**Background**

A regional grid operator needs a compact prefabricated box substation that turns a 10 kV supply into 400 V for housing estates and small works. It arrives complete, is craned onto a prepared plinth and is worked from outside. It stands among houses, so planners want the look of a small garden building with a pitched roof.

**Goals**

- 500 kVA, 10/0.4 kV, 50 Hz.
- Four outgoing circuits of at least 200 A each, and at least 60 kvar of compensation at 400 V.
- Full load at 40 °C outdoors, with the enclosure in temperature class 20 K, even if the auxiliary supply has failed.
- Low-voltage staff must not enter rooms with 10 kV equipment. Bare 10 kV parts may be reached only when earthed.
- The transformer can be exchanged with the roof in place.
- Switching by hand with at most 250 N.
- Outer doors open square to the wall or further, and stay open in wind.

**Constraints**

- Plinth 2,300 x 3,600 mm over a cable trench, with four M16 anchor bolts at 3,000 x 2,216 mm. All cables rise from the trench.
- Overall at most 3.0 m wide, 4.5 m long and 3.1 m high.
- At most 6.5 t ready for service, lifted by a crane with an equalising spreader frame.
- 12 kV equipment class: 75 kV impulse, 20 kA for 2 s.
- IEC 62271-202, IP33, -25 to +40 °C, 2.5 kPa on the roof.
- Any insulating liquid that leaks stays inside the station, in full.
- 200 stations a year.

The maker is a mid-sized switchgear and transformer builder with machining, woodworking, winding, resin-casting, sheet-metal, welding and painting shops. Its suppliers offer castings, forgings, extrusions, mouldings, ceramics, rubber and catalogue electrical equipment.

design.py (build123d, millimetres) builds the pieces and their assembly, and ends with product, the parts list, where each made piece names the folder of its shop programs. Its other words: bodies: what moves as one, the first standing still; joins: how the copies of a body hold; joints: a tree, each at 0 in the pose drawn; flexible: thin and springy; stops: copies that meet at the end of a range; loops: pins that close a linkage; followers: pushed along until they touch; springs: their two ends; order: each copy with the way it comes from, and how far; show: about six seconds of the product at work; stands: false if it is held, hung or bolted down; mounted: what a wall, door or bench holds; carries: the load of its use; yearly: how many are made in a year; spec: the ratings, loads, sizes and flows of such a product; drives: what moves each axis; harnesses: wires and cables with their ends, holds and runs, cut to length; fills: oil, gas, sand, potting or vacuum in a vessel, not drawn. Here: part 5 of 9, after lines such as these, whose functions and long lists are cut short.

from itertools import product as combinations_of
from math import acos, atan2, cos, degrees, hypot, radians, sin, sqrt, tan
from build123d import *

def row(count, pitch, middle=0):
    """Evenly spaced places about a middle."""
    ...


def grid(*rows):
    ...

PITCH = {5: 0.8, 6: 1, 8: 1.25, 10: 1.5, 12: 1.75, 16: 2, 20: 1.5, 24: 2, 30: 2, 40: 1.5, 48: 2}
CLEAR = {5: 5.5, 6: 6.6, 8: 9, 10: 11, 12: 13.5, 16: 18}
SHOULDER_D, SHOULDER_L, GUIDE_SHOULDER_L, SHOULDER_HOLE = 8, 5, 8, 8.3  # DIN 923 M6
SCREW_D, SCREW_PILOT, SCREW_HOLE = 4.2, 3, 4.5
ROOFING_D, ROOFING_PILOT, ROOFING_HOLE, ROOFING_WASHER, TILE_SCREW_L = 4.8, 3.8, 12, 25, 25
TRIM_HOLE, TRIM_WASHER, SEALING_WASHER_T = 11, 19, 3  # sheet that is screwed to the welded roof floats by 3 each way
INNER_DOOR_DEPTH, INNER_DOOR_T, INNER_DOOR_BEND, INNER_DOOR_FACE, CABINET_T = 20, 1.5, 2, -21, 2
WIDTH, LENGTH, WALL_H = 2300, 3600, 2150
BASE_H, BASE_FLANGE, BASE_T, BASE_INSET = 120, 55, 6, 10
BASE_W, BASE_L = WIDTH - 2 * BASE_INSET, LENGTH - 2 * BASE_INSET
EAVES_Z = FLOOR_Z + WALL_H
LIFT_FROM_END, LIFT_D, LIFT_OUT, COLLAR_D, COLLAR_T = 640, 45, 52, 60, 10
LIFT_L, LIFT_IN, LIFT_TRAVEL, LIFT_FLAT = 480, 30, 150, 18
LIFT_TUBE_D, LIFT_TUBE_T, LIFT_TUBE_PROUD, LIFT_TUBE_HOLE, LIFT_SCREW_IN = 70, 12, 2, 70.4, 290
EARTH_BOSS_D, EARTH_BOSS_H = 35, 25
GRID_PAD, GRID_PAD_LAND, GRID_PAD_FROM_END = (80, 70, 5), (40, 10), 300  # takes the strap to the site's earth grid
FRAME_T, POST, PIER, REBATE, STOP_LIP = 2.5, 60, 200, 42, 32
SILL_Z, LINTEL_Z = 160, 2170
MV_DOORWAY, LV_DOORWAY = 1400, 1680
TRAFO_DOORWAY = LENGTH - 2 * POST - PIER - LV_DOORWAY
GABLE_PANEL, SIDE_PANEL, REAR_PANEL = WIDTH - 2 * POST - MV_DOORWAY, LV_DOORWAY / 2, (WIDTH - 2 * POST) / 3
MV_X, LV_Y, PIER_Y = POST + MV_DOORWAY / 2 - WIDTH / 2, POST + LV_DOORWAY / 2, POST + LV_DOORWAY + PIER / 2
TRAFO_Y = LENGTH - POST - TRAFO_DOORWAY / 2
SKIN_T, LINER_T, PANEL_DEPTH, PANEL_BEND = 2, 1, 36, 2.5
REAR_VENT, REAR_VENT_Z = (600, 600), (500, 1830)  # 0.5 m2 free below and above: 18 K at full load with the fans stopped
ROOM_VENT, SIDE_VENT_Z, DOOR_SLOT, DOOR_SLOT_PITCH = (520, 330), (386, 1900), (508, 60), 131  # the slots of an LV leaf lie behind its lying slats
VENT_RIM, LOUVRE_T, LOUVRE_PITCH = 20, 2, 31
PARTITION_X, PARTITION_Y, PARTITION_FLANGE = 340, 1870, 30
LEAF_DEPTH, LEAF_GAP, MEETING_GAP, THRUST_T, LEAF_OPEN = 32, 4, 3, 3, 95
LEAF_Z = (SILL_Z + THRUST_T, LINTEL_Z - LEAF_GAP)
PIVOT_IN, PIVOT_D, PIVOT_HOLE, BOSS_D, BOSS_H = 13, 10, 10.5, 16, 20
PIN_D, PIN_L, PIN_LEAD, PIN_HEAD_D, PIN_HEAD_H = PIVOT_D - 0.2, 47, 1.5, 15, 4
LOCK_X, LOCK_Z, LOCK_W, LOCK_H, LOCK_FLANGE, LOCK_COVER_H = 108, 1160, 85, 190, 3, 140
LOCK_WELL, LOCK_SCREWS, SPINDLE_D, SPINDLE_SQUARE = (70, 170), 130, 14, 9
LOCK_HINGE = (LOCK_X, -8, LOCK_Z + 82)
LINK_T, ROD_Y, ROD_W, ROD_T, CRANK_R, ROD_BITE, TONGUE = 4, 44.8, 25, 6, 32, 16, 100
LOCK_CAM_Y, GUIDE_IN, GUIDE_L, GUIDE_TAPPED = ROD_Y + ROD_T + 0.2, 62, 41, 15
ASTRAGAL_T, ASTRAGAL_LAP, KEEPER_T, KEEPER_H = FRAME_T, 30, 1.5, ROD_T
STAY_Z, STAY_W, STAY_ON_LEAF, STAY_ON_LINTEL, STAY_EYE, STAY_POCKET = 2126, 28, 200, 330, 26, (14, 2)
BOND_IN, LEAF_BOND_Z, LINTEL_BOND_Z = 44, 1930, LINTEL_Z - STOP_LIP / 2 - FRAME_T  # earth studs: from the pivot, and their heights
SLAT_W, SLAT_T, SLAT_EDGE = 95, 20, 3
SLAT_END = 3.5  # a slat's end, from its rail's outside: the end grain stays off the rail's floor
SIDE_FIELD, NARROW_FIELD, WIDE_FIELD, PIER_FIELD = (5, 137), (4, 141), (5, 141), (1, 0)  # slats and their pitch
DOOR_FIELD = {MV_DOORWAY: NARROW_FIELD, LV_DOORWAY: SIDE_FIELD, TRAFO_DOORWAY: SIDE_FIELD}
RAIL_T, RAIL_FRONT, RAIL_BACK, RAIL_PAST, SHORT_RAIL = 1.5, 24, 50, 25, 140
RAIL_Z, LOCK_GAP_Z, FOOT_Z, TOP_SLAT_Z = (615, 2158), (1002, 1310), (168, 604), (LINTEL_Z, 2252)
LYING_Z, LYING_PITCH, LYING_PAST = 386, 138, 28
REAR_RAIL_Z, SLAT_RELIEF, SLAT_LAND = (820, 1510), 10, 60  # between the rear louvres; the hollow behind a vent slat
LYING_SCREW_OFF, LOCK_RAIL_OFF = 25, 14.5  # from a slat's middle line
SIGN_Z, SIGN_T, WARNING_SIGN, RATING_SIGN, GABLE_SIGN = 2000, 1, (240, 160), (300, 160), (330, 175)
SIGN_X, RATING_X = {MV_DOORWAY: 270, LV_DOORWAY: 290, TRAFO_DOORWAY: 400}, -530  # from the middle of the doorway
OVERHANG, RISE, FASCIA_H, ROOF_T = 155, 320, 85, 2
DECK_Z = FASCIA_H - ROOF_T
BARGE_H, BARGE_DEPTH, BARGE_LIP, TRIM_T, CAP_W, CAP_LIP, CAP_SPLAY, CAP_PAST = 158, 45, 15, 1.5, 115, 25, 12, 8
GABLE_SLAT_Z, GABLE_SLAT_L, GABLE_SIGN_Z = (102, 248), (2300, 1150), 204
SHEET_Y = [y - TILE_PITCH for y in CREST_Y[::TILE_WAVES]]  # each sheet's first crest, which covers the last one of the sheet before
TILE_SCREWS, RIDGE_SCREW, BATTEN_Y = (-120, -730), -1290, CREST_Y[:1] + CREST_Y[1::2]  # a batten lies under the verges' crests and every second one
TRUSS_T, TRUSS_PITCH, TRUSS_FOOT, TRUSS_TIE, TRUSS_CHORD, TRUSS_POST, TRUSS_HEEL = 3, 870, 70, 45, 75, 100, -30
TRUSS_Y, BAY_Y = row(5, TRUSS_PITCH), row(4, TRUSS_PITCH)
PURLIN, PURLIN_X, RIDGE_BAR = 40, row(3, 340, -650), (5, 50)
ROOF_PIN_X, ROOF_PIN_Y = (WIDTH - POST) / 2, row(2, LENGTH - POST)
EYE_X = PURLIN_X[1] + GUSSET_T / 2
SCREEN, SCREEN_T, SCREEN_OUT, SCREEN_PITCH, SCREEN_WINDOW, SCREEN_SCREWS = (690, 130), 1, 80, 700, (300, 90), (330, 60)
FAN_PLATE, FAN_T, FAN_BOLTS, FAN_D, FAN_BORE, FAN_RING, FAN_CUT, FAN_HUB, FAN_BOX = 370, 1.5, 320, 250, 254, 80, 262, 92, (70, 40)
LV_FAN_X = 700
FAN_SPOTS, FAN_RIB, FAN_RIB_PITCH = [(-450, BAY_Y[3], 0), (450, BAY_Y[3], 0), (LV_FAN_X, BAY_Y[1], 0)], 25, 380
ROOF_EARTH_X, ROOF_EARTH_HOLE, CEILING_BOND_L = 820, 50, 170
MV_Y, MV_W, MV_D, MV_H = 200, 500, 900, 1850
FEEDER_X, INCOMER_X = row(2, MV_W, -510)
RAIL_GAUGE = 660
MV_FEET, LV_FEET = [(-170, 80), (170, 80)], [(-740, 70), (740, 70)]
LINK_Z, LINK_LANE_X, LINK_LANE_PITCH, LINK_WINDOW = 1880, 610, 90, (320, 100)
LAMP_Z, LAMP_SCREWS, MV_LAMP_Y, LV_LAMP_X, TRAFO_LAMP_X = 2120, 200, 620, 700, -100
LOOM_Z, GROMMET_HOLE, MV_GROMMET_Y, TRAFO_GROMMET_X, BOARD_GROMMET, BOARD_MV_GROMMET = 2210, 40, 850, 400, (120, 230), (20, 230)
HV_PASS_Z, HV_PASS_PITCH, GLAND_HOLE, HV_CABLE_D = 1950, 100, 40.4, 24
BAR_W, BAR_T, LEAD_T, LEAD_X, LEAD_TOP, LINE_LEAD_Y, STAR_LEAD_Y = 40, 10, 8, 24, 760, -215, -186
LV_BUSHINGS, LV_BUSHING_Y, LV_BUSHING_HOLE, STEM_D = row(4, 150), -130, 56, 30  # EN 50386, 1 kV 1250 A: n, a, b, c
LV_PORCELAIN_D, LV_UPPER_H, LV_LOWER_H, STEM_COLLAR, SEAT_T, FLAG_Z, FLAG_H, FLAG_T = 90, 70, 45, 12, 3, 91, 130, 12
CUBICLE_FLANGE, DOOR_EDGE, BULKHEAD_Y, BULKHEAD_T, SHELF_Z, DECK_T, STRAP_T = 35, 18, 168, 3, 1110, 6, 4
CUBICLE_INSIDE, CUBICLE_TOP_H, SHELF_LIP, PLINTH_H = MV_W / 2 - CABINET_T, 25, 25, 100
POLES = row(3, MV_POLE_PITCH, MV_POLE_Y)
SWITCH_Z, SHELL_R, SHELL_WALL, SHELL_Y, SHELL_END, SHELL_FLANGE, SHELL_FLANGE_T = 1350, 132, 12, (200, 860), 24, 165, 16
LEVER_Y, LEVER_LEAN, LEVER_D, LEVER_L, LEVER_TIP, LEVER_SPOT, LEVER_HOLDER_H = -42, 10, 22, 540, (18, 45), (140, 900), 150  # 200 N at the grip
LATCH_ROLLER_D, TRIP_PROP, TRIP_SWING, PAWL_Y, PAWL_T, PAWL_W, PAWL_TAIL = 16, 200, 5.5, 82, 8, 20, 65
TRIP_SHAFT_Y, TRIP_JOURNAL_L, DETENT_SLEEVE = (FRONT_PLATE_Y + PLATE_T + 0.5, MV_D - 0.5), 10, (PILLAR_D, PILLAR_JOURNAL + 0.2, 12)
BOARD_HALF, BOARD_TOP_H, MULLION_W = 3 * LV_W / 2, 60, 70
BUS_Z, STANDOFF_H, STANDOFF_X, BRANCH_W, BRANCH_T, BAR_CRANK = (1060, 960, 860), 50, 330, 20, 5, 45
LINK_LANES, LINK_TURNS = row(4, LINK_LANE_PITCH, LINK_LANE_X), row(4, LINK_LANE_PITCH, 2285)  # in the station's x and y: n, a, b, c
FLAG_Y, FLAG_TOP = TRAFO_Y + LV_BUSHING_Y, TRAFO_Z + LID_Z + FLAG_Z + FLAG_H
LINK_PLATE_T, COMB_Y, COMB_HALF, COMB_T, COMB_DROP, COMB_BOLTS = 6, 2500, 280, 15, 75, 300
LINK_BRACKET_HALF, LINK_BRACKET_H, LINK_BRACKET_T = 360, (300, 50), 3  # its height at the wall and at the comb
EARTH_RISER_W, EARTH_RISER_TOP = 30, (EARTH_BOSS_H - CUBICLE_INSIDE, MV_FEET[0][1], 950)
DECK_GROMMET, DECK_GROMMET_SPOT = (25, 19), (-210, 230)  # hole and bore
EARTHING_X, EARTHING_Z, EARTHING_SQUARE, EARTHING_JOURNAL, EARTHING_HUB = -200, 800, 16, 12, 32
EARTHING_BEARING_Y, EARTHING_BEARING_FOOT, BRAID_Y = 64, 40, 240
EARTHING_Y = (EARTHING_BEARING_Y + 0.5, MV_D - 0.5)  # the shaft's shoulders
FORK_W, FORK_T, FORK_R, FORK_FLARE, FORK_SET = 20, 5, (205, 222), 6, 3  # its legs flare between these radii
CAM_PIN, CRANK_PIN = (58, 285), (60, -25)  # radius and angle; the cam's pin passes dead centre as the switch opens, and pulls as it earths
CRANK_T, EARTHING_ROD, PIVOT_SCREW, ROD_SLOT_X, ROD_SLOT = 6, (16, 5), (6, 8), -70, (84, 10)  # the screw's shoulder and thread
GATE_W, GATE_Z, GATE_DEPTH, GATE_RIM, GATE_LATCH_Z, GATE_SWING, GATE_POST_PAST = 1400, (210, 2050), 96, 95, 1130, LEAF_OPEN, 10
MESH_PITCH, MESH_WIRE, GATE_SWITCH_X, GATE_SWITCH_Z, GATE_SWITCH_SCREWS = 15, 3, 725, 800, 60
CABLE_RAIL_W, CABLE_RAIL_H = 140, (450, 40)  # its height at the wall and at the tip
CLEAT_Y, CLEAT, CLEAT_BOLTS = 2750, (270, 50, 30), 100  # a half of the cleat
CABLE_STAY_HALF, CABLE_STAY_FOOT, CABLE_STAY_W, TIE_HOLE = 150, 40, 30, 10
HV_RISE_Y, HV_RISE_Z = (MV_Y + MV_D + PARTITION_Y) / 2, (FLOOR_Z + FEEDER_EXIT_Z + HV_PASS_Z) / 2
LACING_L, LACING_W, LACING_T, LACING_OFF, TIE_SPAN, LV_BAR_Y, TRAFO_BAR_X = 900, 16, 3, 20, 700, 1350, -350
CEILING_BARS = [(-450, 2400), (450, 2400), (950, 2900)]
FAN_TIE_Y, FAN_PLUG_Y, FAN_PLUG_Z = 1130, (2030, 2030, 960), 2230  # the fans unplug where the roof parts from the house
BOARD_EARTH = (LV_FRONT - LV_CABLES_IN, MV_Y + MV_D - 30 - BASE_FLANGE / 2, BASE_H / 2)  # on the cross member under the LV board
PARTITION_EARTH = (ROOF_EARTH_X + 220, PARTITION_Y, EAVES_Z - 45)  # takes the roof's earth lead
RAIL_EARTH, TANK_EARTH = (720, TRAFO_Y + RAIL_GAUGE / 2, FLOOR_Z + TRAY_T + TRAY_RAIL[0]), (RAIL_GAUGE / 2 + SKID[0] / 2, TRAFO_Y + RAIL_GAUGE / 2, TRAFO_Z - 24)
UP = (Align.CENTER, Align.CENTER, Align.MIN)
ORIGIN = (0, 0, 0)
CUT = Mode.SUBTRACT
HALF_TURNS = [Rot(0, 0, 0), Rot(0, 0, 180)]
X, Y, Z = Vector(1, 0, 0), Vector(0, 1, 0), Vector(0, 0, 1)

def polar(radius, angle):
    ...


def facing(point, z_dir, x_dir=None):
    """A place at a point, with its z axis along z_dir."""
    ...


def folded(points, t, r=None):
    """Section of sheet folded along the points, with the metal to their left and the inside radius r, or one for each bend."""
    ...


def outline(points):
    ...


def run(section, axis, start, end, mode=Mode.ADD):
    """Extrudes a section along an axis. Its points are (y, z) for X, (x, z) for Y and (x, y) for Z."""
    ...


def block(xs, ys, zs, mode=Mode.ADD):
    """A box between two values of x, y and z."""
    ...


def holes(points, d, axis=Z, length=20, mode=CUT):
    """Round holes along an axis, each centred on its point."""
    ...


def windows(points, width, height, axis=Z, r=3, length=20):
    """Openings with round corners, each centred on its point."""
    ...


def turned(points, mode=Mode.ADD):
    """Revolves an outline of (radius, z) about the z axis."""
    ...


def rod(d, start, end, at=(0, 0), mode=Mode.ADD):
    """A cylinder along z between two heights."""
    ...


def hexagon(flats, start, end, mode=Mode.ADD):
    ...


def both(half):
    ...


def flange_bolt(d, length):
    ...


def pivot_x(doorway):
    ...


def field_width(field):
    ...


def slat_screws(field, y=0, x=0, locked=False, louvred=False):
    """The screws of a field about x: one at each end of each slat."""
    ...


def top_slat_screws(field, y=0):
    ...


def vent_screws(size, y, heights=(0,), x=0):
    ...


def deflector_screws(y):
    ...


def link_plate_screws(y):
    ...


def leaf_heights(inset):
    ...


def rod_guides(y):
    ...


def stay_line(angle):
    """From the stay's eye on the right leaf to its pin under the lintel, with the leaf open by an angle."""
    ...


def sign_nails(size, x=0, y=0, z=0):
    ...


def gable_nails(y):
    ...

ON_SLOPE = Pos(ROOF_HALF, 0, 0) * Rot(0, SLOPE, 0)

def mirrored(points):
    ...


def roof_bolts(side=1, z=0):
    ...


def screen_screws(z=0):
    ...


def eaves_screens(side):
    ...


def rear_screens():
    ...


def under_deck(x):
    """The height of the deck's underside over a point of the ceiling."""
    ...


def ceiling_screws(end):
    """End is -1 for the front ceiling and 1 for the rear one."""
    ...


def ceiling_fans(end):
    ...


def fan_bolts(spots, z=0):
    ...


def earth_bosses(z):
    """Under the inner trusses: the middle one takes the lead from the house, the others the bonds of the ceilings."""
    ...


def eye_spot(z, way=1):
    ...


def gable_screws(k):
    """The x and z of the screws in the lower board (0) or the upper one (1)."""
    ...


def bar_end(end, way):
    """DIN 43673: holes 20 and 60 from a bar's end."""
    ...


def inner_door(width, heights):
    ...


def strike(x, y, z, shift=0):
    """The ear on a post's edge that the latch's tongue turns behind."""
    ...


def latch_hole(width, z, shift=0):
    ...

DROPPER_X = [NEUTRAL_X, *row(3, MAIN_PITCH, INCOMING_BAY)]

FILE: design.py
def link_bar(lane):
    """On edge, from its dropper through the partition to above its bushing."""
    start, end = LINK_LANES[lane] + BAR_T / 2, LV_BUSHINGS[lane] + FLAG_T / 2
    first, turn = LV_Y + DROPPER_X[lane], LINK_TURNS[lane]
    with BuildPart() as part:
        run(folded([(start, first - BAR_W / 2), (start, turn), (end, turn), (end, FLAG_Y + BAR_W / 2)], BAR_T), Z, *both(BAR_W / 2))
        holes([(start, first, 0), (end, FLAG_Y, 0)], CLEAR[12], X)
    return part.part


def make_link_n():
    return link_bar(0)


def make_link_a():
    return link_bar(1)


def make_link_b():
    return link_bar(2)


def make_link_c():
    return link_bar(3)


def braid_bolts():
    return [LINK_Z, *bar_end(FLAG_TOP, -1)]


def make_flexible_link():
    low, high = braid_bolts()[-1] - BAR_W / 2, LINK_Z + BAR_W / 2
    with BuildPart() as part:
        run(folded([(0, high), *zip((0, 30, 0), row(3, -70, (FLAG_TOP + LINK_Z) / 2)), (0, low)], BAR_T, 40), Y, *both(BAR_W / 2))
        holes([(0, 0, z) for z in braid_bolts()], CLEAR[12], X)
    return part.part


def make_link_plate():
    with BuildPart() as part:
        block(row(2, LINK_WINDOW[0] + 90, LINK_LANE_X), (0, LINK_PLATE_T), row(2, LINK_WINDOW[1] + 40, LINK_Z))
        windows([(x, 0, LINK_Z) for x in LINK_LANES], BAR_T + 0.6, BAR_W + 4, Y, r=2)
        holes(link_plate_screws(0), SCREW_HOLE, Y)
    return part.part


def make_link_duct_half():
    half_w, half_h = (size / 2 + 12 for size in LINK_WINDOW)
    with BuildPart() as part:
        run(folded([(half_w, 0), (half_w, half_h), (-half_w, half_h), (-half_w, 0)], CABINET_T), Y, LV_Y + BOARD_HALF, PARTITION_Y)
    return part.part


def comb_bolts(y):
    return [(x, y, LINK_Z - COMB_DROP) for x in both(COMB_BOLTS / 2)]


def taper(ys, top, heights):
    """Cuts a bracket's cheeks from their height at the wall to that at the tip."""
    (wall, tip), (low, high) = ys, (top - height for height in heights)
    run(outline([(wall + 30, low), (tip - 30, high), (tip, high), (tip, low)]), X, *both(WIDTH / 2), CUT)


def make_link_bracket():
    wall, half, top = PARTITION_Y + SKIN_T + LINK_BRACKET_T, LINK_BRACKET_HALF, LINK_Z - COMB_DROP + LINK_BRACKET_H[1] / 2
    with BuildPart() as part:
        run(folded(mirrored([(half + 30, wall), (half, wall), (half, COMB_Y)]), LINK_BRACKET_T), Z, top - LINK_BRACKET_H[0], top)
        taper((wall, COMB_Y), top, LINK_BRACKET_H)
        holes(comb_bolts(COMB_Y), CLEAR[6], Y)
    return part.part


def comb_blank():
    seats = [x + (FLAG_T - BAR_T) / 2 for x in LV_BUSHINGS]
    with BuildPart() as part:
        block(both(COMB_HALF), (0, COMB_T), (LINK_Z - COMB_DROP - 25, LINK_Z + BAR_W / 2))
        with Locations(*[(x, 0, LINK_Z) for x in seats]):
            Box(BAR_T + 0.6, 2 * COMB_T, BAR_W, mode=CUT)
        holes([(x, 0, LINK_Z - BAR_W / 2 + 4) for seat in seats for x in row(2, BAR_T + 0.6, seat)], 8, Y, 2 * COMB_T)  # corner reliefs
    return part.part


def make_link_comb():
    with BuildPart() as part:
        add(comb_blank())
        holes(comb_bolts(0), 6, Y, 2 * COMB_T)
    return part.part


# ---- Pieces: gates, cable rail and lamps

def make_gate_post():
    lip, jamb, edge = REBATE + FRAME_T, TRAFO_DOORWAY / 2, GATE_W / 2 - 17
    with BuildPart() as part:
        run(folded([(edge, GATE_DEPTH), (jamb - STOP_LIP, GATE_DEPTH), (jamb - STOP_LIP, lip), (jamb - 5, lip)], CABINET_T), Z, *both((GATE_Z[1] - GATE_Z[0]) / 2 + GATE_POST_PAST))
        strike(edge, GATE_DEPTH, 0)
        holes([(GATE_SWITCH_X, GATE_DEPTH, z) for middle in both(GATE_SWITCH_Z) for z in row(2, GATE_SWITCH_SCREWS, middle)], SCREW_PILOT, Y)
    return part.part


def make_gate_frame():
    height = (GATE_Z[1] - GATE_Z[0] - 3 * GATE_RIM) / 2
    with BuildPart() as part:
        inner_door(GATE_W, GATE_Z)
        latch_hole(GATE_W, GATE_LATCH_Z)
        windows([(0, INNER_DOOR_FACE, z) for z in row(2, height + GATE_RIM, sum(GATE_Z) / 2)], GATE_W - 2 * GATE_RIM, height, Y, r=20)
    return part.part


def make_gate_mesh():
    width, height = GATE_W - 2 * GATE_RIM + 24, GATE_Z[1] - GATE_Z[0] - 2 * GATE_RIM + 24
    with BuildPart() as part:
        with BuildSketch(Plane.XZ):
            Rectangle(width, height)
            with GridLocations(MESH_PITCH, (height - MESH_WIRE) / 2, width // MESH_PITCH, 2):  # most cross wires are left undrawn
                Rectangle(MESH_PITCH - MESH_WIRE, (height - 3 * MESH_WIRE) / 2, mode=CUT)
        extrude(amount=-MESH_WIRE)
    return part.part


def make_gate_switch():
    with BuildPart() as part:
        Box(26, GATE_SWITCH_SCREWS + 16, 5, align=UP)
        block((-70, 13), both(20), (0, 22))
        holes([(0, y, 0) for y in both(GATE_SWITCH_SCREWS / 2)], SCREW_HOLE)
    return part.part


def make_cable_rail():
    half, ys, (deep, lip) = CABLE_RAIL_W / 2, (PARTITION_Y + SKIN_T, CLEAT_Y + CLEAT[1]), CABLE_RAIL_H
    with BuildPart() as part:
        run(folded([(half, -lip), (half, 0), (-half, 0), (-half, -deep)], FRAME_T), Y, *ys)
        taper(ys, 0, CABLE_RAIL_H)
        holes([(x, CLEAT_Y, 0) for x in both(CLEAT_BOLTS / 2)], CLEAR[8])
    return part.part


def make_cable_stay():
    """The three HV cables are tied to it half-way up from the feeder cubicle to the wall."""
    wall, face, half = PARTITION_Y - STRAP_T, HV_RISE_Y + HV_CABLE_D / 2, CABLE_STAY_HALF
    with BuildPart() as part:
        run(folded(mirrored([(-half - CABLE_STAY_FOOT, wall), (-half, wall), (-half, face)]), STRAP_T), Z, *both(CABLE_STAY_W / 2))
        holes([(x, face, 0) for lane in row(3, HV_PASS_PITCH) for x in row(2, HV_CABLE_D, lane)], TIE_HOLE, Y)
    return part.part


def cleat(hole):
    with BuildPart() as part:
        Box(*CLEAT, align=UP)
        holes([(x, 0, 0) for x in row(3, HV_PASS_PITCH)], HV_CABLE_D, Y, CLEAT[1])
        holes([(x, 0, 0) for x in both(CLEAT_BOLTS / 2)], hole, Z, 2 * CLEAT[2])
    return part.part


def make_cable_cleat_half():
    return cleat(CLEAR[8])


def make_cable_cleat_cap():
    return cleat(8)


def make_cleat_bolt():
    return flange_bolt(8, 60)


def make_lacing_bar():
    half, rise = LACING_L / 2, LACING_OFF - LACING_T
    with BuildPart() as part:
        run(folded(mirrored([(-half, 0), (60 - half, 0), (80 - half, rise)]), LACING_T), Y, *both(LACING_W / 2))
    return part.part


def grommet(hole, bore, sheet):
    r = hole / 2
    with BuildPart() as part:
        turned([(bore / 2, 3), (r + 3, 3), (r + 3, 0), (r, 0), (r, -sheet), (r + 2, -sheet), (r, -sheet - 3), (bore / 2, -sheet - 3)])
    return part.part


def make_grommet():
    return grommet(GROMMET_HOLE, 30, SKIN_T)


def make_roof_grommet():
    return grommet(DECK_GROMMET[0], 10, CABINET_T)


def make_room_lamp():
    with BuildPart() as part:
        with BuildSketch():
            SlotOverall(LAMP_SCREWS - 24, 100)
        extrude(amount=65)
        fillet(part.edges().group_by(Axis.Z)[-1], 30)
        with BuildSketch():
            SlotCenterToCenter(LAMP_SCREWS, 20)
        extrude(amount=5)
        holes([(x, 0, 0) for x in both(LAMP_SCREWS / 2)], SCREW_HOLE)
    return part.part



def make_earthing_pad():
    d, height = GRID_PAD_LAND
    with BuildPart() as part:
        Box(*GRID_PAD, align=UP)
        rod(d, 0, height)
        rod(12, 0, height, mode=CUT)
    return part.part


def make_cubicle_earth_bar():
    """It comes down the side and crosses the floor, where the cubicle's two bolts clamp it to the base."""
    x, y, top = EARTH_RISER_TOP
    with BuildPart() as part:
        run(folded([(x, top + EARTH_RISER_W / 2), (x, CABINET_T), (MV_FEET[1][0] + EARTH_RISER_W / 2, CABINET_T)], BRANCH_T), Y, *row(2, EARTH_RISER_W, y))
        holes([EARTH_RISER_TOP], CLEAR[12], X)
        holes([(*foot, CABINET_T) for foot in MV_FEET], CLEAR[10])
    return part.part


def make_deck_grommet():
    return grommet(*DECK_GROMMET, DECK_T)


def crank_pin(pin, y):
    x, z = polar(*pin)
    return Vector(x, y, z)


def make_earthing_bearing():
    wall = -CUBICLE_INSIDE - EARTHING_X
    with BuildPart() as part:
        run(folded([(EARTHING_HUB / 2, 0), (wall, 0), (wall, -EARTHING_BEARING_FOOT)], STRAP_T), Z, *both(EARTHING_HUB / 2))
        fillet(part.edges().filter_by(Axis.Y).group_by(Axis.X)[-1], 8)
        holes([ORIGIN], EARTHING_JOURNAL + 0.3, Y)
    return part.part


def make_earthing_shaft():
    near, far = EARTHING_Y
    with BuildPart() as part:
        holes([(0, (near + far) / 2, 0)], EARTHING_JOURNAL, Y, far - near + 2 * TRIP_JOURNAL_L, Mode.ADD)
        chamfer(part.edges().filter_by(GeomType.CIRCLE), PIN_LEAD)
        block(both(EARTHING_SQUARE / 2), EARTHING_Y, both(EARTHING_SQUARE / 2))
        holes([(0, y, 0) for y in (BRAID_Y, *POLES)], 8)
    return part.part


def make_earthing_crank():
    pin = Vector(polar(*CRANK_PIN))
    with BuildPart() as part:
        with BuildSketch(Plane.XZ):
            Circle(EARTHING_HUB / 2)
            SlotCenterPoint(pin / 2, pin, PAWL_W)
            RectangleRounded(EARTHING_SQUARE + 0.3, EARTHING_SQUARE + 0.3, 0.4, mode=CUT)
        extrude(amount=-CRANK_T)
        holes([crank_pin(CRANK_PIN, 0)], 6, Y)
    return part.part


def make_earthing_fork():
    """It grips the terminal under a fuse by its edges. Each leg is bent further than it sits by FORK_SET, and presses with 25 N."""
    (grip, tip), half = FORK_R, BAR_W / 2 + FORK_T
    leg = [(half + FORK_FLARE, -tip), (half, -grip), (half, -EARTHING_SQUARE / 2)]
    with BuildPart() as part:
        run(folded([*leg, *[(-y, z) for y, z in leg[::-1]]], FORK_T), X, *both(FORK_W / 2))
        holes([(0, 0, -EARTHING_SQUARE / 2)], CLEAR[8])
    return part.part


def rod_eyes(y):
    """On the feeder switch's cam and on the earthing crank, from the switch's axis."""
    return crank_pin(CAM_PIN, y), crank_pin(CRANK_PIN, y) + (EARTHING_X, 0, EARTHING_Z - SWITCH_Z)


def make_earthing_rod():
    (width, t), (high, low) = EARTHING_ROD, rod_eyes(0)
    length = round((high - low).length, 1)
    with BuildPart() as part:
        with BuildSketch():
            SlotCenterPoint((length / 2, 0), (length, 0), width)
            with Locations((0, 0), (length, 0)):
                Circle(PAWL_W / 2)
                Circle(SHOULDER_HOLE / 2, mode=CUT)
        extrude(amount=t / 2, both=True)
    return part.part


def make_pivot_screw():
    shoulder, stud = PIVOT_SCREW
    with BuildPart() as part:
        rod(6, -stud, 0)
        rod(SHOULDER_D, 0, shoulder)
        rod(13, shoulder, shoulder + 5.5)
        hexagon(4, shoulder + 2, shoulder + 5.5, CUT)
    return part.part


# ---- Fitting: where each copy stands, how it gets there, what holds it and how it moves

S235, S355, DC01, STAINLESS = "mild steel S235", "structural steel S355", "steel DC01", "stainless steel 304"
GALVANISED = "galvanised steel DX51D"  # Z275: its zinc guards the laps and inner faces that paint can't reach; it is ground off at the seams, which get zinc-rich primer
COPPER, BRASS, EPOXY, CORE_STEEL = "copper ETP", "brass C360", "cast epoxy", "grain-oriented electrical steel"
ALLOY, ALUMINIUM, LAMINATE = "alloy steel 42CrMo4", "aluminium 5052-H32", "G10 laminate"
WHITE, RED, DARK, STAIN = "#f1f1e8 paint", "#c8323c paint", "#1d3230 paint", "#7c1a2b paint"
GREY, TANK_GREY, RESIN, GLAZE = "#c9ccc8 paint", "#5f7a78 paint", "#8f2a1c plastic", "#5a2a18 paint"
ZINC, PAPER = "zinc steel", "#b98f55 card"
QUARTER_TURN = "snap-in quarter-turn latch with wing knob and detent, 22 mm"

places, studs, bodies, joins, joints, stops, loops, followers, springs = {}, {}, {"frame": []}, [], [], [], [], [], []


def made(folder, material, finish, threads=()):
    return {"folder": folder, "material": material, "finish": finish, **({"threads": threads} if threads else {})}


def bought(name, material, finish, grams, threads=()):
    return {"bought": name, "material": material, "finish": finish, "grams": grams, **({"threads": threads} if threads else {})}


def thread(d, start, end, male=False):
    return {"male": male, "d": d, "pitch": PITCH[d], "from": list(start), "to": list(end)}


def bolt(d, length, grams):
    return bought(f"hex flange bolt M{d} x {length}, class 8.8, zinc plated, DIN 6921", "steel, class 8.8", "zinc steel", grams, [thread(d, ORIGIN, (0, 0, -length), True)])


def nut(d, grams):
    return bought(f"nut M{d} with captive conical washer, class 8, zinc plated", "steel, class 8", "zinc steel", grams, [thread(d, ORIGIN, (0, 0, d))])


def roofing(length, washer, grams):
    cutting = {"male": True, "d": ROOFING_D, "pitch": -1.6, "from": list(ORIGIN), "to": [0, 0, SEALING_WASHER_T - length]}
    return bought(f"self-tapping roofing screw {ROOFING_D} x {length} with bonded EPDM washer {washer}", STAINLESS, RED, grams, [cutting])


def locking_bolt(d, length, grams):
    return bolt(d, length, grams) | {"bought": f"serrated hex flange bolt M{d} x {length}, class 8.8, zinc plated, DIN 6921"}


def copies(piece, shape):
    return [place * shape for place in places[piece]]


def every(piece):
    return [f"{piece}-{k + 1}" for k in range(len(places[piece]))]


def join(kind, these, those):
    joins.extend([this, that, kind] for this in these for that in those)


def join_pairs(kind, these, those):
    joins.extend([this, that, kind] for this, that in zip(these, those))


class Site:
    """A module's own coordinates in the product, with the steps that put it together."""

    def __init__(self, place=Location(), body=None):
        self.place, self.body, self.steps = place, body, []

    def aside(self, place=Location(), body=None):
        """A sub-assembly that is built on the bench."""
        return Site(self.place * place, body or self.body)

    def within(self, place, body=None):
        """Other coordinates for steps of this same site."""
        site = self.aside(place, body)
        site.steps = self.steps
        return site

    def point(self, spot):
        return [round(v, 3) for v in (self.place * Pos(*spot)).position]

    def way(self, vector):
        return [round(v, 6) for v in (self.place * Pos(*vector)).position - self.place.position]

    def put(self, piece, spots, body=None):
        spots = spots if isinstance(spots, list) else [spots]
        places.setdefault(piece, []).extend(self.place * (s if isinstance(s, Location) else Pos(*s)) for s in spots)
        names = every(piece)[-len(spots):]
        if body or self.body:
            bodies.setdefault(body or self.body, []).extend(names)
        return names

    def step(self, names, *moves):
        """The moves lead from the copies' place outward."""
        if len(moves) == 1:
            self.steps.append({"put": list(names), "from": self.way(moves[0].normalized()), "travel": round(moves[0].length)})
        else:
            self.steps.append({"put": list(names), **({"path": [self.way(m) for m in moves]} if moves else {})})

    def fit(self, piece, spots, *moves, body=None, **held):
        names = self.put(piece, spots, body)
        self.step(names, *moves)
        for kind, others in held.items():
            join(kind, names, others)
        return names

    def fasten(self, piece, spots, way, travel=40, **more):
        """Screws, nuts and other round parts that come in along their own axis."""
        return self.fit(piece, [facing(s, way) for s in spots], way * travel, **more)

    def stud(self, name, spot, way, steel):
        studs[name], = self.fasten("Earth stud", [spot], way, weld=steel)

    def bring(self, name, other, *moves):
        self.steps.append({"group": name, "steps": other.steps})
        self.step(["@" + name], *moves)

    def joint(self, name, kind, on, at, axis, span=None, **more):
        joints.append({"name": name, "type": kind, "on": on, "moves": name, "at": self.point(at), "axis": self.way(axis), **({"range": list(span)} if span else {}), **more})

    def slot(self, slotted, pinned, at, axis, along):
        loops.append({"type": "slot", "between": [slotted, pinned], "at": self.point(at), "axis": self.way(axis), "along": self.way(along)})


def stop(joint, at, moving, fixed):
    stops.append({"joint": joint, "at": at, "between": [moving[0], fixed[0]]})


LOCK = "padlockable substation door lock 85 x 190 with rain cover"
FIELD_NAMES = {SIDE_FIELD: "Side", NARROW_FIELD: "Narrow", WIDE_FIELD: "Wide", PIER_FIELD: "Short"}
OVER = Rot(0, 180, 0)


def wool(thickness, grams):
    return bought(f"rock wool slab {thickness} mm, 60 kg/m3, cut to size", "mineral wool", "#c9b46a felt", grams)


def seal(grams):
    return bought("self-adhesive hollow EPDM door seal 14 x 13", "rubber EPDM", "black rubber", grams)


def front(x):
    return Pos(x, 0, 0)


def right(y):
    return Pos(WIDTH / 2, y, 0) * Rot(0, 0, 90)


def rear(x):
    return Pos(x, LENGTH, 0) * Rot(0, 0, 180)


def left(y):
    return Pos(-WIDTH / 2, y, 0) * Rot(0, 0, 270)


DOORWAYS = {"MV": ("MV", MV_DOORWAY, front(MV_X)), "LV": ("LV", LV_DOORWAY, right(LV_Y)),
            "transformer": ("Transformer", TRAFO_DOORWAY, right(TRAFO_Y)), "back": ("Transformer", TRAFO_DOORWAY, left(TRAFO_Y))}
PANELS = [("Gable panel", WIDE_FIELD, front(WIDTH / 2 - POST - GABLE_PANEL / 2)), *[("Side panel", SIDE_FIELD, left(y)) for y in row(2, SIDE_PANEL, LV_Y)],
          *[("Rear panel", NARROW_FIELD, rear(x)) for x in row(3, REAR_PANEL)]]
GATES = ("transformer", "back")
fitted = {}  # copies that later steps fasten to


def weld_base(site):
    sides = site.fit("Side channel", [right(LENGTH / 2) * Pos(0, BASE_INSET, 0)])
    members = [MV_Y + 30, MV_Y + MV_D - 30, PARTITION_Y, *row(2, RAIL_GAUGE, TRAFO_Y)]
    fitted["members"] = members = site.fit("Cross member", [(0, y - BASE_FLANGE / 2, 0) for y in members], -X * 100)
    sides += site.fit("Side channel", left(LENGTH / 2) * Pos(0, BASE_INSET, 0), -X * 100)
    join("weld", members, sides)
    ends = [site.within(wall).fit("End channel", (0, BASE_INSET, 0), -Y * 100, weld=sides) for wall in (front(0), rear(0))]
    for y in (LIFT_FROM_END, LENGTH - LIFT_FROM_END):
        site.fit("Lifting tube", (0, y, BASE_H / 2), X * (WIDTH + 50), weld=sides)
    fitted["front floor"] = site.fit("Front floor", (0, 0, BASE_H), Z * 50, weld=sides + ends[0] + members[:3])
    fitted["rear floor"] = site.fit("Rear floor", (0, PARTITION_Y, BASE_H), Z * 50, weld=sides + ends[1] + members[2:])
    for wall, side in zip((right(GRID_PAD_FROM_END), left(LENGTH - GRID_PAD_FROM_END)), sides):
        site.within(wall).fasten("Earthing pad", [(0, BASE_INSET, BASE_H / 2)], -Y, weld=[side])


def fit_lifting_pins(site):
    """Each slides in its tube until the end of its flat meets the stop screw, which goes in from the side."""
    for k, (y, way) in enumerate(grid((LIFT_FROM_END, LENGTH - LIFT_FROM_END), (X, -X)), 1):
        name = f"lifting pin {k}"
        end, pin = facing(way * (BASE_W / 2 + LIFT_OUT) + (0, y, BASE_H / 2), way, -Y), site.aside(body=name)
        bar = pin.fit("Lifting pin", end)
        pin.fit("Lifting collar", end, way * 30, weld=bar)
        site.bring(name, pin, way * LIFT_L)
        screw = site.fasten("Bolt M8x16", [way * (BASE_W / 2 - LIFT_SCREW_IN) + (0, y - LIFT_TUBE_D / 2, BASE_H / 2)], -Y)
        site.joint(name, "slide", "frame", end.position, way, (-LIFT_IN, LIFT_TRAVEL - LIFT_IN))
        stop(name, -LIFT_IN, bar, screw)
        stop(name, LIFT_TRAVEL - LIFT_IN, bar, screw)


def weld_rails(site, field, skin, locked=False, louvred=False):
    """The channels that take one field's slats. A louvred field has only short upright ones."""
    low, high = REAR_RAIL_Z if louvred else RAIL_Z
    site.fit(f"{FIELD_NAMES[field]} slat rail", [Pos(0, 0, low), Pos(0, 0, high) * OVER], -Y * 50, weld=skin)
    if field == PIER_FIELD:
        site.fit("Short slat rail", [Pos(0, 0, FOOT_Z[0]), Pos(0, 0, FOOT_Z[1]) * OVER], -Y * 50, weld=skin)
    elif not louvred:
        spots = [Pos(side * (field_width(field) / 2 + LYING_PAST), 0, sum(FOOT_Z) / 2) * Rot(0, -90 * side, 0) for side in both(1)]
        site.fit("Upright slat rail", spots, -Y * 50, weld=skin)
    if locked:
        x = row(*field)[0] + LOCK_RAIL_OFF
        site.fit("Short slat rail", [Pos(x, 0, LOCK_GAP_Z[0]) * OVER, Pos(x, 0, LOCK_GAP_Z[1])], -Y * 50, weld=skin)


def lying_spots(field):
    return [Pos(SLAT_END - field_width(field) / 2 - LYING_PAST, -RAIL_T, z) * Rot(0, 90, 0) for z in row(3, LYING_PITCH, LYING_Z)]


def slide_slats(site, field, way=1, locked=False, louvred=False, vented=False):
    """The slats slide into their channels from the open ends. Both ends of each are screwed from behind, with the screws set in sealant."""
    xs, mouth = row(*field), way * (field_width(field) / 2 + RAIL_PAST + SLAT_W / 2 + 5)
    upright, foot = ("Rear slat", REAR_RAIL_Z[0]) if louvred else ("Long slat", RAIL_Z[0])
    if locked:
        x = xs.pop(0)
        site.fit("Slat under lock", (x, -RAIL_T, foot + SLAT_END), -X * 120, -Y * 50)
        site.fit("Slat over lock", (x, -RAIL_T, LOCK_GAP_Z[1] + SLAT_END), -X * 120, -Y * 50)
    for x in xs[::way]:
        site.fit(upright, (x, -RAIL_T, foot + SLAT_END), X * (mouth - x), -Y * 50)
    if field == PIER_FIELD:
        site.fit("Pier foot slat", (0, -RAIL_T, FOOT_Z[0] + SLAT_END), X * mouth, -Y * 50)
    elif not louvred:
        for spot in reversed(lying_spots(field)):
            site.fit("Vent slat" if vented else f"{FIELD_NAMES[field]} lying slat", spot, Z * (FOOT_Z[0] - SLAT_W / 2 - 2 - spot.position.Z), -Y * 50)
    site.fasten("Slat screw", slat_screws(field, FRAME_T if field == PIER_FIELD else SKIN_T, locked=locked, louvred=louvred), Y, 70)


def nail_sign(site, piece, size, x):
    face = -RAIL_T - SLAT_T
    site.fit(piece, (x, face, SIGN_Z), -Y * 30)
    site.fasten("Sign nail", sign_nails(size, x, face - SIGN_T, SIGN_Z), -Y)


def weld_doorway(site, name, posts, floor):
    kind, doorway, wall = DOORWAYS[name]
    pivots = [(x, PIVOT_IN) for x in both(pivot_x(doorway))]
    low, high, fitted[name, "jambs"] = site.aside(wall), site.aside(wall), posts
    fitted[name, "sill"] = low.fit(f"{kind} sill", (0, 0, SILL_Z), weld=floor)
    low.fit("Pivot boss", [(x, y, SILL_Z - FRAME_T - BOSS_H) for x, y in pivots], Y * 50, weld=fitted[name, "sill"])
    fitted[name, "lintel"] = high.fit(f"{kind} lintel", (0, 0, LINTEL_Z), weld=posts)
    fitted[name, "bosses"] = high.fit("Pivot boss", [(x, y, LINTEL_Z + FRAME_T) for x, y in pivots], Y * 50, weld=fitted[name, "lintel"])
    high.fit("Stay bracket", [(x, REBATE + FRAME_T, STAY_Z + SHOULDER_L) for x in both(pivot_x(doorway) - STAY_ON_LINTEL)], Y * 50, weld=fitted[name, "lintel"])
    for side, x in zip(("left", "right"), both(pivot_x(doorway) - BOND_IN)):
        high.stud(f"{name} {side} jamb", (x, REBATE + FRAME_T, LINTEL_BOND_Z), Y, fitted[name, "lintel"])
    site.within(wall).bring(f"{name} sill", low, -Y * 100)
    site.within(wall).bring(f"{name} lintel", high, -Y * 150)

def weld_walls(site):
    floors = [fitted["front floor"], fitted["rear floor"]]
    corners = [(front(-WIDTH / 2), 0), (right(0), 0), (rear(WIDTH / 2), 1), (left(LENGTH), 1)]
    posts = [site.fit("Corner post", corner, Z * 50, weld=floors[k]) for corner, k in corners]
    piers, panels = [], []
    for k, wall in enumerate((right(PIER_Y), left(PIER_Y))):
        pier = site.aside(wall)
        piers.append(pier.fit("Pier", ORIGIN, weld=floors[0]))
        weld_rails(pier, PIER_FIELD, piers[-1])
        site.bring(f"pier {k + 1}", pier, Z * 50)
    for k, (piece, field, wall) in enumerate(PANELS):
        panel = site.aside(wall)
        panels.append(panel.fit(piece, ORIGIN, weld=floors[piece == "Rear panel"]))
        weld_rails(panel, field, panels[-1], louvred=piece == "Rear panel")
        panel.fit(f"{piece} wool", ORIGIN, Y * 60, glue=panels[-1])  # with water glass, as in fire doors; the liner is stitch-welded over it
        fitted["liner", k] = panel.fit(f"{piece} liner", ORIGIN, Y * 30, weld=panels[-1])
        site.within(wall).bring(f"wall panel {k + 1}", panel, -Y * 100)
    for a, b in ((panels[0], posts[1]), (posts[0], panels[1]), (panels[1], panels[2]), (panels[2], piers[1]), (posts[3], panels[3]), (panels[3], panels[4]), (panels[4], panels[5]), (panels[5], posts[2])):
        join("weld", a, b)
    jamb = site.fit("Jamb strip", (MV_X + MV_DOORWAY / 2, 0, 0), Y * 50, weld=fitted["liner", 0])
    weld_doorway(site, "MV", posts[0] + panels[0], floors[0])
    weld_doorway(site, "LV", posts[1] + piers[0], floors[0])
    weld_doorway(site, "transformer", piers[0] + posts[2], floors[1])
    weld_doorway(site, "back", posts[3] + piers[1], floors[1])
    fitted["MV", "jambs"], fitted["skins"] = posts[0] + jamb, panels + piers
    fitted["MV partition"] = site.fit("MV partition", (0, PARTITION_Y, 0), Z * EAVES_Z, weld=floors[1] + piers[1])
    fitted["LV partition"] = site.fit("LV partition", (0, PARTITION_Y, 0), Z * EAVES_Z, weld=floors[1] + piers[0] + fitted["MV partition"])
    fitted["long partition"] = site.fit("Long partition", (PARTITION_X, PARTITION_Y, 0), Z * EAVES_Z, weld=floors[0] + jamb + fitted["LV partition"])


def weld_earth_point(site, spot, way, steel):
    site.fasten("Earth boss", [spot], way, weld=[steel])
    site.fasten("Bolt M12x20", [Vector(spot) + way * EARTH_BOSS_H], way)


def weld_fittings(site):
    """All else that is welded to the house before it is painted."""
    site.fit("Cable rail", (FEEDER_X, 0, HV_PASS_Z - CLEAT[2]), Y * 60, weld=fitted["MV partition"])
    site.fit("Cable stay", (FEEDER_X, 0, HV_RISE_Z), -Y * 50, weld=fitted["MV partition"])
    site.fit("Link bracket", ORIGIN, Y * 50, weld=fitted["MV partition"] + fitted["LV partition"])
    for turn in (OVER, Location()):
        site.fit("Link duct half", Pos(LINK_LANE_X, 0, LINK_Z) * turn, -Y * 100, weld=fitted["LV partition"])
    fitted["wall bars"] = site.fasten("Lacing bar", [(PARTITION_X + SKIN_T, LV_BAR_Y, LOOM_Z)], X, 60, weld=fitted["long partition"])
    fitted["wall bars"] += site.fasten("Lacing bar", [(TRAFO_BAR_X, PARTITION_Y + SKIN_T, LOOM_Z)], Y, 60, weld=fitted["MV partition"])
    fitted["lever holder"] = site.fit("Lever holder", (PARTITION_X, *LEVER_SPOT), -X * 50, weld=fitted["long partition"])
    weld_earth_point(site, BOARD_EARTH, -Y, fitted["members"][1])
    weld_earth_point(site, RAIL_EARTH, Z, fitted["rails"][0])
    weld_earth_point(site, PARTITION_EARTH, -Y, fitted["LV partition"][0])
    for name in GATES:
        wall = site.within(DOORWAYS[name][-1])
        fitted[name, "gate posts"] = posts = wall.fit("Gate post", [Pos(0, 0, sum(GATE_Z) / 2) * turn for turn in (OVER, Location())], Y * 25, Z * 90, Y * 80)
        join_pairs("weld", posts, fitted[name, "jambs"])
        weld_hinge_pins(wall.within(Pos(0, GATE_DEPTH, 0)), GATE_W, GATE_Z, posts[0])


def fit_louvres(site, piece, size, depth, heights, liner):
    """Flange and mesh are bedded in adhesive sealant all round, and screwed to the liner together."""
    frames = site.fit(piece, grid([0], [0], heights), Y * 38, Z * 110, Y * 60, glue=liner)
    join_pairs("glue", site.fit("Large vent mesh" if size == REAR_VENT else "Small vent mesh", grid([0], [depth + LOUVRE_T], heights), Y * 20, Z * 110, Y * 60), frames)
    site.fasten("Sheet screw", vent_screws(size, depth + LOUVRE_T + SCREEN_T, heights), Y)


def clad_walls(site):
    fields = [(wall * Pos(x, 0, 0), DOOR_FIELD[doorway], FRAME_T) for _, doorway, wall in DOORWAYS.values() for x in both(doorway / 4)]
    for k, (piece, field, wall) in enumerate(PANELS):
        fields.append((wall, None if piece == "Rear panel" else field, SKIN_T))
        slide_slats(site.within(wall), field, louvred=piece == "Rear panel")
        if piece == "Rear panel":
            fit_louvres(site.within(wall), "Rear louvre", REAR_VENT, PANEL_DEPTH, REAR_VENT_Z, fitted["liner", k])
            site.within(wall).fit("Air deflector", ORIGIN, -Y * 50)
            site.within(wall).fasten("Trim screw", deflector_screws(-SKIN_T), -Y)
        elif piece == "Side panel":
            fit_louvres(site.within(wall), "Side louvre", ROOM_VENT, PANEL_DEPTH, SIDE_VENT_Z, fitted["liner", k])
    for k, wall in enumerate((right(PIER_Y), left(PIER_Y))):
        fields.append((wall, PIER_FIELD, FRAME_T))
        slide_slats(site.within(wall), PIER_FIELD, -1 if k else 1)
    skins = [fitted[name, "lintel"] for name in DOORWAYS for _ in range(2)] + fitted["skins"]
    for (wall, field, sheet), skin in zip(fields, skins):
        if field:
            site.within(wall).fit("Top slat", [(x, 0, TOP_SLAT_Z[0]) for x in row(*field)], -Y * 50, glue=skin)  # bedded in polyurethane sealant
            site.within(wall).fasten("Slat screw", top_slat_screws(field, sheet), Y, 70)


def fit_lock(site, name):
    handle, cover, middle = f"{name} handle", f"{name} lock cover", (LOCK_X, 0, LOCK_Z)
    box, flap = site.put("Lock box", middle), site.put("Lock cover", LOCK_HINGE, cover)
    site.step(box + flap + site.put("Lock handle", middle, handle), -Y * 100)
    site.fasten("Screw M5x10", [(LOCK_X, LEAF_DEPTH, z) for z in row(2, LOCK_SCREWS, LOCK_Z)], Y)
    site.joint(cover, "hinge", site.body, LOCK_HINGE, -X, (0, 110), holds_by="hand")
    stop(cover, 0, flap, box)
    site.joint(handle, "hinge", site.body, (LOCK_X, LEAF_DEPTH, LOCK_Z), -Y, (0, 90))


def fit_lock_rods(site, name):
    """The cam on the handle's spindle, and the rods that it shoots behind sill and lintel."""
    handle, rods = f"{name} handle", {1: ("Upper lock rod", f"{name} upper rod"), -1: ("Lower lock rod", f"{name} lower rod")}
    for (way, (piece, body)), guide in zip(rods.items(), rod_guides(SKIN_T + GUIDE_L)):
        bar = site.fit(piece, (LOCK_X, ROD_Y, LOCK_Z + way * CRANK_R), Y * 16, body=body)
        screw = site.fit("Guide screw", facing(guide, Y), Y * 20, X * 50)
        site.joint(body, "hinge", handle, (LOCK_X, ROD_Y + ROD_T, LOCK_Z + way * CRANK_R), Y)
        site.slot(body, site.body, Vector(guide) + Y * GUIDE_SHOULDER_L / 2, Y, Z)
    stop(handle, 90, bar, screw)
    site.fit("Lock cam", (LOCK_X, LOCK_CAM_Y, LOCK_Z), Y * 16, body=handle)
    site.fasten("Bolt M6x10", [(LOCK_X, LOCK_CAM_Y + LINK_T, LOCK_Z)], Y, 12, body=handle)
    for way, (_, body) in rods.items():
        site.fit("Shoulder screw", facing((LOCK_X, ROD_Y + ROD_T, LOCK_Z + way * CRANK_R), Y), Y * 16, X * 50, body=body)


def hang_leaf(site, name, hand):
    kind, doorway, wall = DOORWAYS[name]
    field, side = DOOR_FIELD[doorway], "right" if hand > 0 else "left"
    body, stay, x = f"{name} {side} door", f"{name} {side} stay", hand * pivot_x(doorway)
    frame, door = site.within(wall), site.aside(wall, body)
    skin = door.fit(f"{kind} {side} leaf", ORIGIN)
    blocks = door.fit("Pivot block", [Pos(x, PIVOT_IN, z) * (Location() if hand > 0 else OVER) for z in leaf_heights(SKIN_T + BOSS_H / 2)], Y * 50, weld=skin)
    face = door.within(Pos(hand * doorway / 4, 0, 0))
    weld_rails(face, field, skin, locked=hand > 0)
    eye, line = Vector(x - hand * STAY_ON_LEAF, LEAF_DEPTH + STAY_EYE, STAY_Z), stay_line(0).normalized()
    door.fit("Stay post", (eye.X, 0, STAY_Z), Y * 50, weld=skin)
    if hand > 0:
        door.fasten("Rod guide", rod_guides(SKIN_T), Y, weld=skin)
    door.fit(f"{kind} {side} wool", ORIGIN, Y * 80, glue=skin)
    liner = door.fit(f"{kind} {side} liner", ORIGIN, Y * 50, weld=skin)
    door.stud(body, (x - hand * BOND_IN, LEAF_DEPTH, LEAF_BOND_Z), Y, liner)
    if hand < 0:
        astragal = door.fit("Astragal", ORIGIN, Y * 30, weld=liner)
        door.fit("Cam keeper", (0, REBATE + ASTRAGAL_T, LOCK_Z), Y * 30, weld=astragal)
    slide_slats(face, field, locked=hand > 0, vented=name == "LV")
    if name == "LV":
        fit_louvres(face, "Door louvre", ROOM_VENT, LEAF_DEPTH, [LYING_Z], liner)
    if hand > 0:
        nail_sign(face, "Warning sign", WARNING_SIGN, SIGN_X[doorway] - doorway / 4)
    elif name == "transformer":
        nail_sign(face, "Rating plate", RATING_SIGN, RATING_X + doorway / 4)
    strip = door.fit(f"{kind} {side} seal", ORIGIN, Y * 30, glue=liner)
    if hand > 0:
        fit_lock(door, name)
    frame.fit("Thrust washer", (x, PIVOT_IN, SILL_Z), -Y * 50)
    frame.bring(body, door, -Y * 200)
    frame.fit("Pivot pin", (x, PIVOT_IN, LEAF_Z[0] + SKIN_T + BOSS_H), Z * 60, -X * hand * 40, Y * 60, body=body, rests=blocks[:1])
    frame.fit("Pivot pin", (x, PIVOT_IN, LINTEL_Z + FRAME_T + BOSS_H), Z * 55, -X * hand * 40, Y * 60, rests=[fitted[name, "bosses"][hand > 0]])
    if hand > 0:
        fit_lock_rods(site.within(wall, body), name)
    first = {f"{name} handle": 90, **({} if hand > 0 else {f"{name} right door": LEAF_OPEN})}
    frame.joint(body, "hinge", "frame", (x, PIVOT_IN, SILL_Z), Z * hand, (0, LEAF_OPEN), after=first)
    along = Vector(hand * line.X, line.Y)
    link = frame.fit("Door stay", facing(eye, Z, along), Y * 60, body=stay)
    frame.fit("Shoulder screw", Pos(eye), Z * 16, Y * 60, body=body)
    pin = eye + along * stay_line(0).length
    screw = frame.fit("Shoulder screw", facing(pin + Z * SHOULDER_L, -Z), -Z * 25, Y * 90)
    frame.joint(stay, "hinge", body, eye + Z * 2, Z)
    frame.slot(stay, "frame", pin + Z * 2, Z, along)
    stop(body, 0, strip, fitted[name, "sill"])
    stop(body, LEAF_OPEN, link, screw)


def opened(name):
    """A doorway's joints with both leaves open."""
    return {f"{name} handle": 90, f"{name} right door": LEAF_OPEN, f"{name} left door": LEAF_OPEN}


ROOF = Pos(0, LENGTH / 2, EAVES_Z)
GABLES = [turn * Pos(0, -LENGTH / 2 - OVERHANG, 0) for turn in HALF_TURNS]
SLOPES = [turn * ON_SLOPE for turn in HALF_TURNS]
HANDS = list(zip(("Right", "Left"), SLOPES, (1, -1)))


def weld_eaves(roof, hand, side, *moves):
    """One eaves with its wall plate, guide pins and floating nuts."""
    beam, nuts = roof.aside(), roof_bolts(side, ROOF_T + TRUSS_T)
    trough = beam.fit(f"{hand} eaves", ORIGIN)
    plate = beam.fit(f"{hand} wall plate", ORIGIN, Z * 150, weld=trough)
    beam.fit("Guide pin", grid([side * ROOF_PIN_X], ROOF_PIN_Y, [0]), -Z * 30, weld=trough + plate)
    beam.fit("Roof nut", nuts, Z * 60)
    beam.fit("Nut cage", nuts, Z * 60, weld=plate)
    roof.bring(f"{hand.lower()} eaves", beam, *moves)
    return trough, plate


def weld_gable(roof, k):
    """One gable, its plate's face on y = 0. The lifting bosses stand inside the barge boards."""
    gable, boards = roof.aside(GABLES[k]), []
    plate = gable.fit("Gable plate", ORIGIN)
    for hand, place, way in HANDS:
        slope = gable.within(place)
        slope.fit("Lifting boss", eye_spot(BARGE_H - TRIM_T, way), -Y * way * 50, weld=plate)
        boards += slope.fit(f"{hand} barge board", ORIGIN, -Y * way * 150, weld=plate + boards)
    roof.within(GABLES[k]).bring(f"gable {k + 1}", gable, -Y * 200)
    return plate


def weld_roof(roof):
    """The shell stays open from below: it is stitch-welded from there, seal-welded along ridge, eaves and gables, and painted inside and out."""
    right_trough, right_plate = weld_eaves(roof, "Right", 1)
    trusses = [roof.fit("Bulkhead truss" if y == 0 else "Roof truss", Pos(0, y, 0) * HALF_TURNS[y < 0], Z * 120, weld=right_plate)[0] for k, y in enumerate(TRUSS_Y)]
    left_trough, left_plate = weld_eaves(roof, "Left", -1, -Z * 120)
    join("weld", left_plate, trusses)
    slopes, troughs, decks = [roof.within(place) for place in SLOPES], right_trough + left_trough, []
    purlins = [slope.fit("Purlin", [Pos(x, 0, DECK_Z) * OVER for x in PURLIN_X], Z * 60, weld=trusses) for slope in slopes]
    ridge = roof.fit("Ridge bar", (0, 0, under_deck(RIDGE_BAR[0] / 2)), Z * 80, weld=trusses)
    for slope, trough, bearers in zip(slopes, troughs, purlins):
        decks += slope.fit("Roof deck", ORIGIN, Z * 100, weld=[trough] + trusses + bearers + ridge + decks)
        for piece, lapped in (("Crest batten", False), ("Lap batten", True)):
            slope.fit(piece, [(0, y, FASCIA_H) for y in BATTEN_Y if (y in SHEET_Y) == lapped], Z * 80, weld=decks[-1:])
    for k, (piece, end_truss) in enumerate((("Front soffit", trusses[:1]), ("Rear soffit", trusses[-1:]))):
        gussets = []
        for n, (_, place, way) in enumerate(HANDS):
            spot = Pos(EYE_X, way * ROOF_T, DECK_Z) * HALF_TURNS[n]
            gussets += roof.within(GABLES[k] * place).fit("Lifting gusset", spot, -Y * way * 250, weld=end_truss + [purlins[n - k][1], decks[n - k]])
        plate = weld_gable(roof, k)
        join("weld", plate, decks + troughs + ridge + purlins[0] + purlins[1] + gussets)
        roof.fit(piece, ORIGIN, -Z * 100, weld=plate + troughs + end_truss)
    join_pairs("weld", roof.fasten("Earth boss", earth_bosses(ROOF_T), -Z), trusses[1:])


def clad_gables(roof):
    """The boards are screwed to the gable plates from behind, through the end trusses' windows."""
    for place, signed in zip(GABLES, (True, False)):
        gable = roof.within(place)
        for piece, z, length in zip(("Upper gable slat", "Lower gable slat"), GABLE_SLAT_Z[::-1], GABLE_SLAT_L[::-1]):
            gable.fit(piece, Pos(-length / 2, 0, z) * Rot(0, 90, 0), -Z * 350)
        gable.fit("Slat screw", [facing((x, ROOF_T, z), Y) for k in (0, 1) for x, z in gable_screws(k)], Y * 400, -Z * 350)
        if signed:
            gable.fit("Gable sign", (0, -SLAT_T, GABLE_SIGN_Z), -Z * 60, -Y * 60)
            gable.fasten("Sign nail", gable_nails(-SLAT_T - SIGN_T), -Y)


def hang_ceilings(roof):
    """Each is welded up and painted on both faces by itself, then the front one takes its wool, and both are screwed under the painted shell."""
    for name, end in (("front", -1), ("rear", 1)):
        panel, fans = roof.aside(), ceiling_fans(end)
        sheet = panel.fit(f"{name.capitalize()} ceiling", ORIGIN)
        panel.fit("Fan rib", [Pos(spot) * turn * Pos(FAN_RIB_PITCH / 2, 0, ROOF_T) for spot in fans for turn in HALF_TURNS], Z * 50, weld=sheet)
        panel.stud(f"{name} ceiling", (ROOF_EARTH_X, end * (TRUSS_PITCH - CEILING_BOND_L), 0), -Z, sheet)
        panel.fasten("Fan nut", fan_bolts(fans, ROOF_T), Z, press=sheet)
        if end > 0:
            fitted["ceiling bars"] = panel.fit("Lacing bar", [facing((x, y - LENGTH / 2, 0), -Z, Y) for x, y in CEILING_BARS], -Z * 50, weld=sheet)
        else:
            fitted["fan tie"] = panel.fasten("Tie mount", [(LV_FAN_X, FAN_TIE_Y - LENGTH / 2, 0)], -Z, glue=sheet)
            for piece, y in zip(("Roof wool", "Fan bay wool"), BAY_Y):
                panel.fit(piece, (0, y, ROOF_T), Z * 80, glue=sheet)
        roof.bring(f"{name} ceiling", panel, -Z * 150)
        roof.fasten("Ceiling screw", ceiling_screws(end), -Z)
    roof.fasten("Bolt M12x20", earth_bosses(ROOF_T - EARTH_BOSS_H), -Z)


def fit_air_ways(roof):
    """Two fans draw from the transformer room and one from the LV room. Fans and screens come off from below."""
    for k, spot in enumerate(FAN_SPOTS, 1):
        name, place = f"fan {k}", facing(spot, -Z)
        roof.step(roof.put("Roof fan", place) + roof.put("Fan rotor", place, name), -Z * 120)
        roof.fasten("Fan bolt", fan_bolts([spot], -FAN_T), -Z)
        roof.joint(name, "hinge", "frame", Z * FAN_RING / 2 + spot, -Z)
    for spot in eaves_screens(-1) + rear_screens():
        opening = roof.within(spot)
        opening.fit("Outlet screen", ORIGIN, -Z * 30)
        opening.fit("Screen frame", (0, 0, -SCREEN_T), -Z * 30)
        opening.fasten("Trim screw", screen_screws(-SCREEN_T - ROOF_T), -Z)
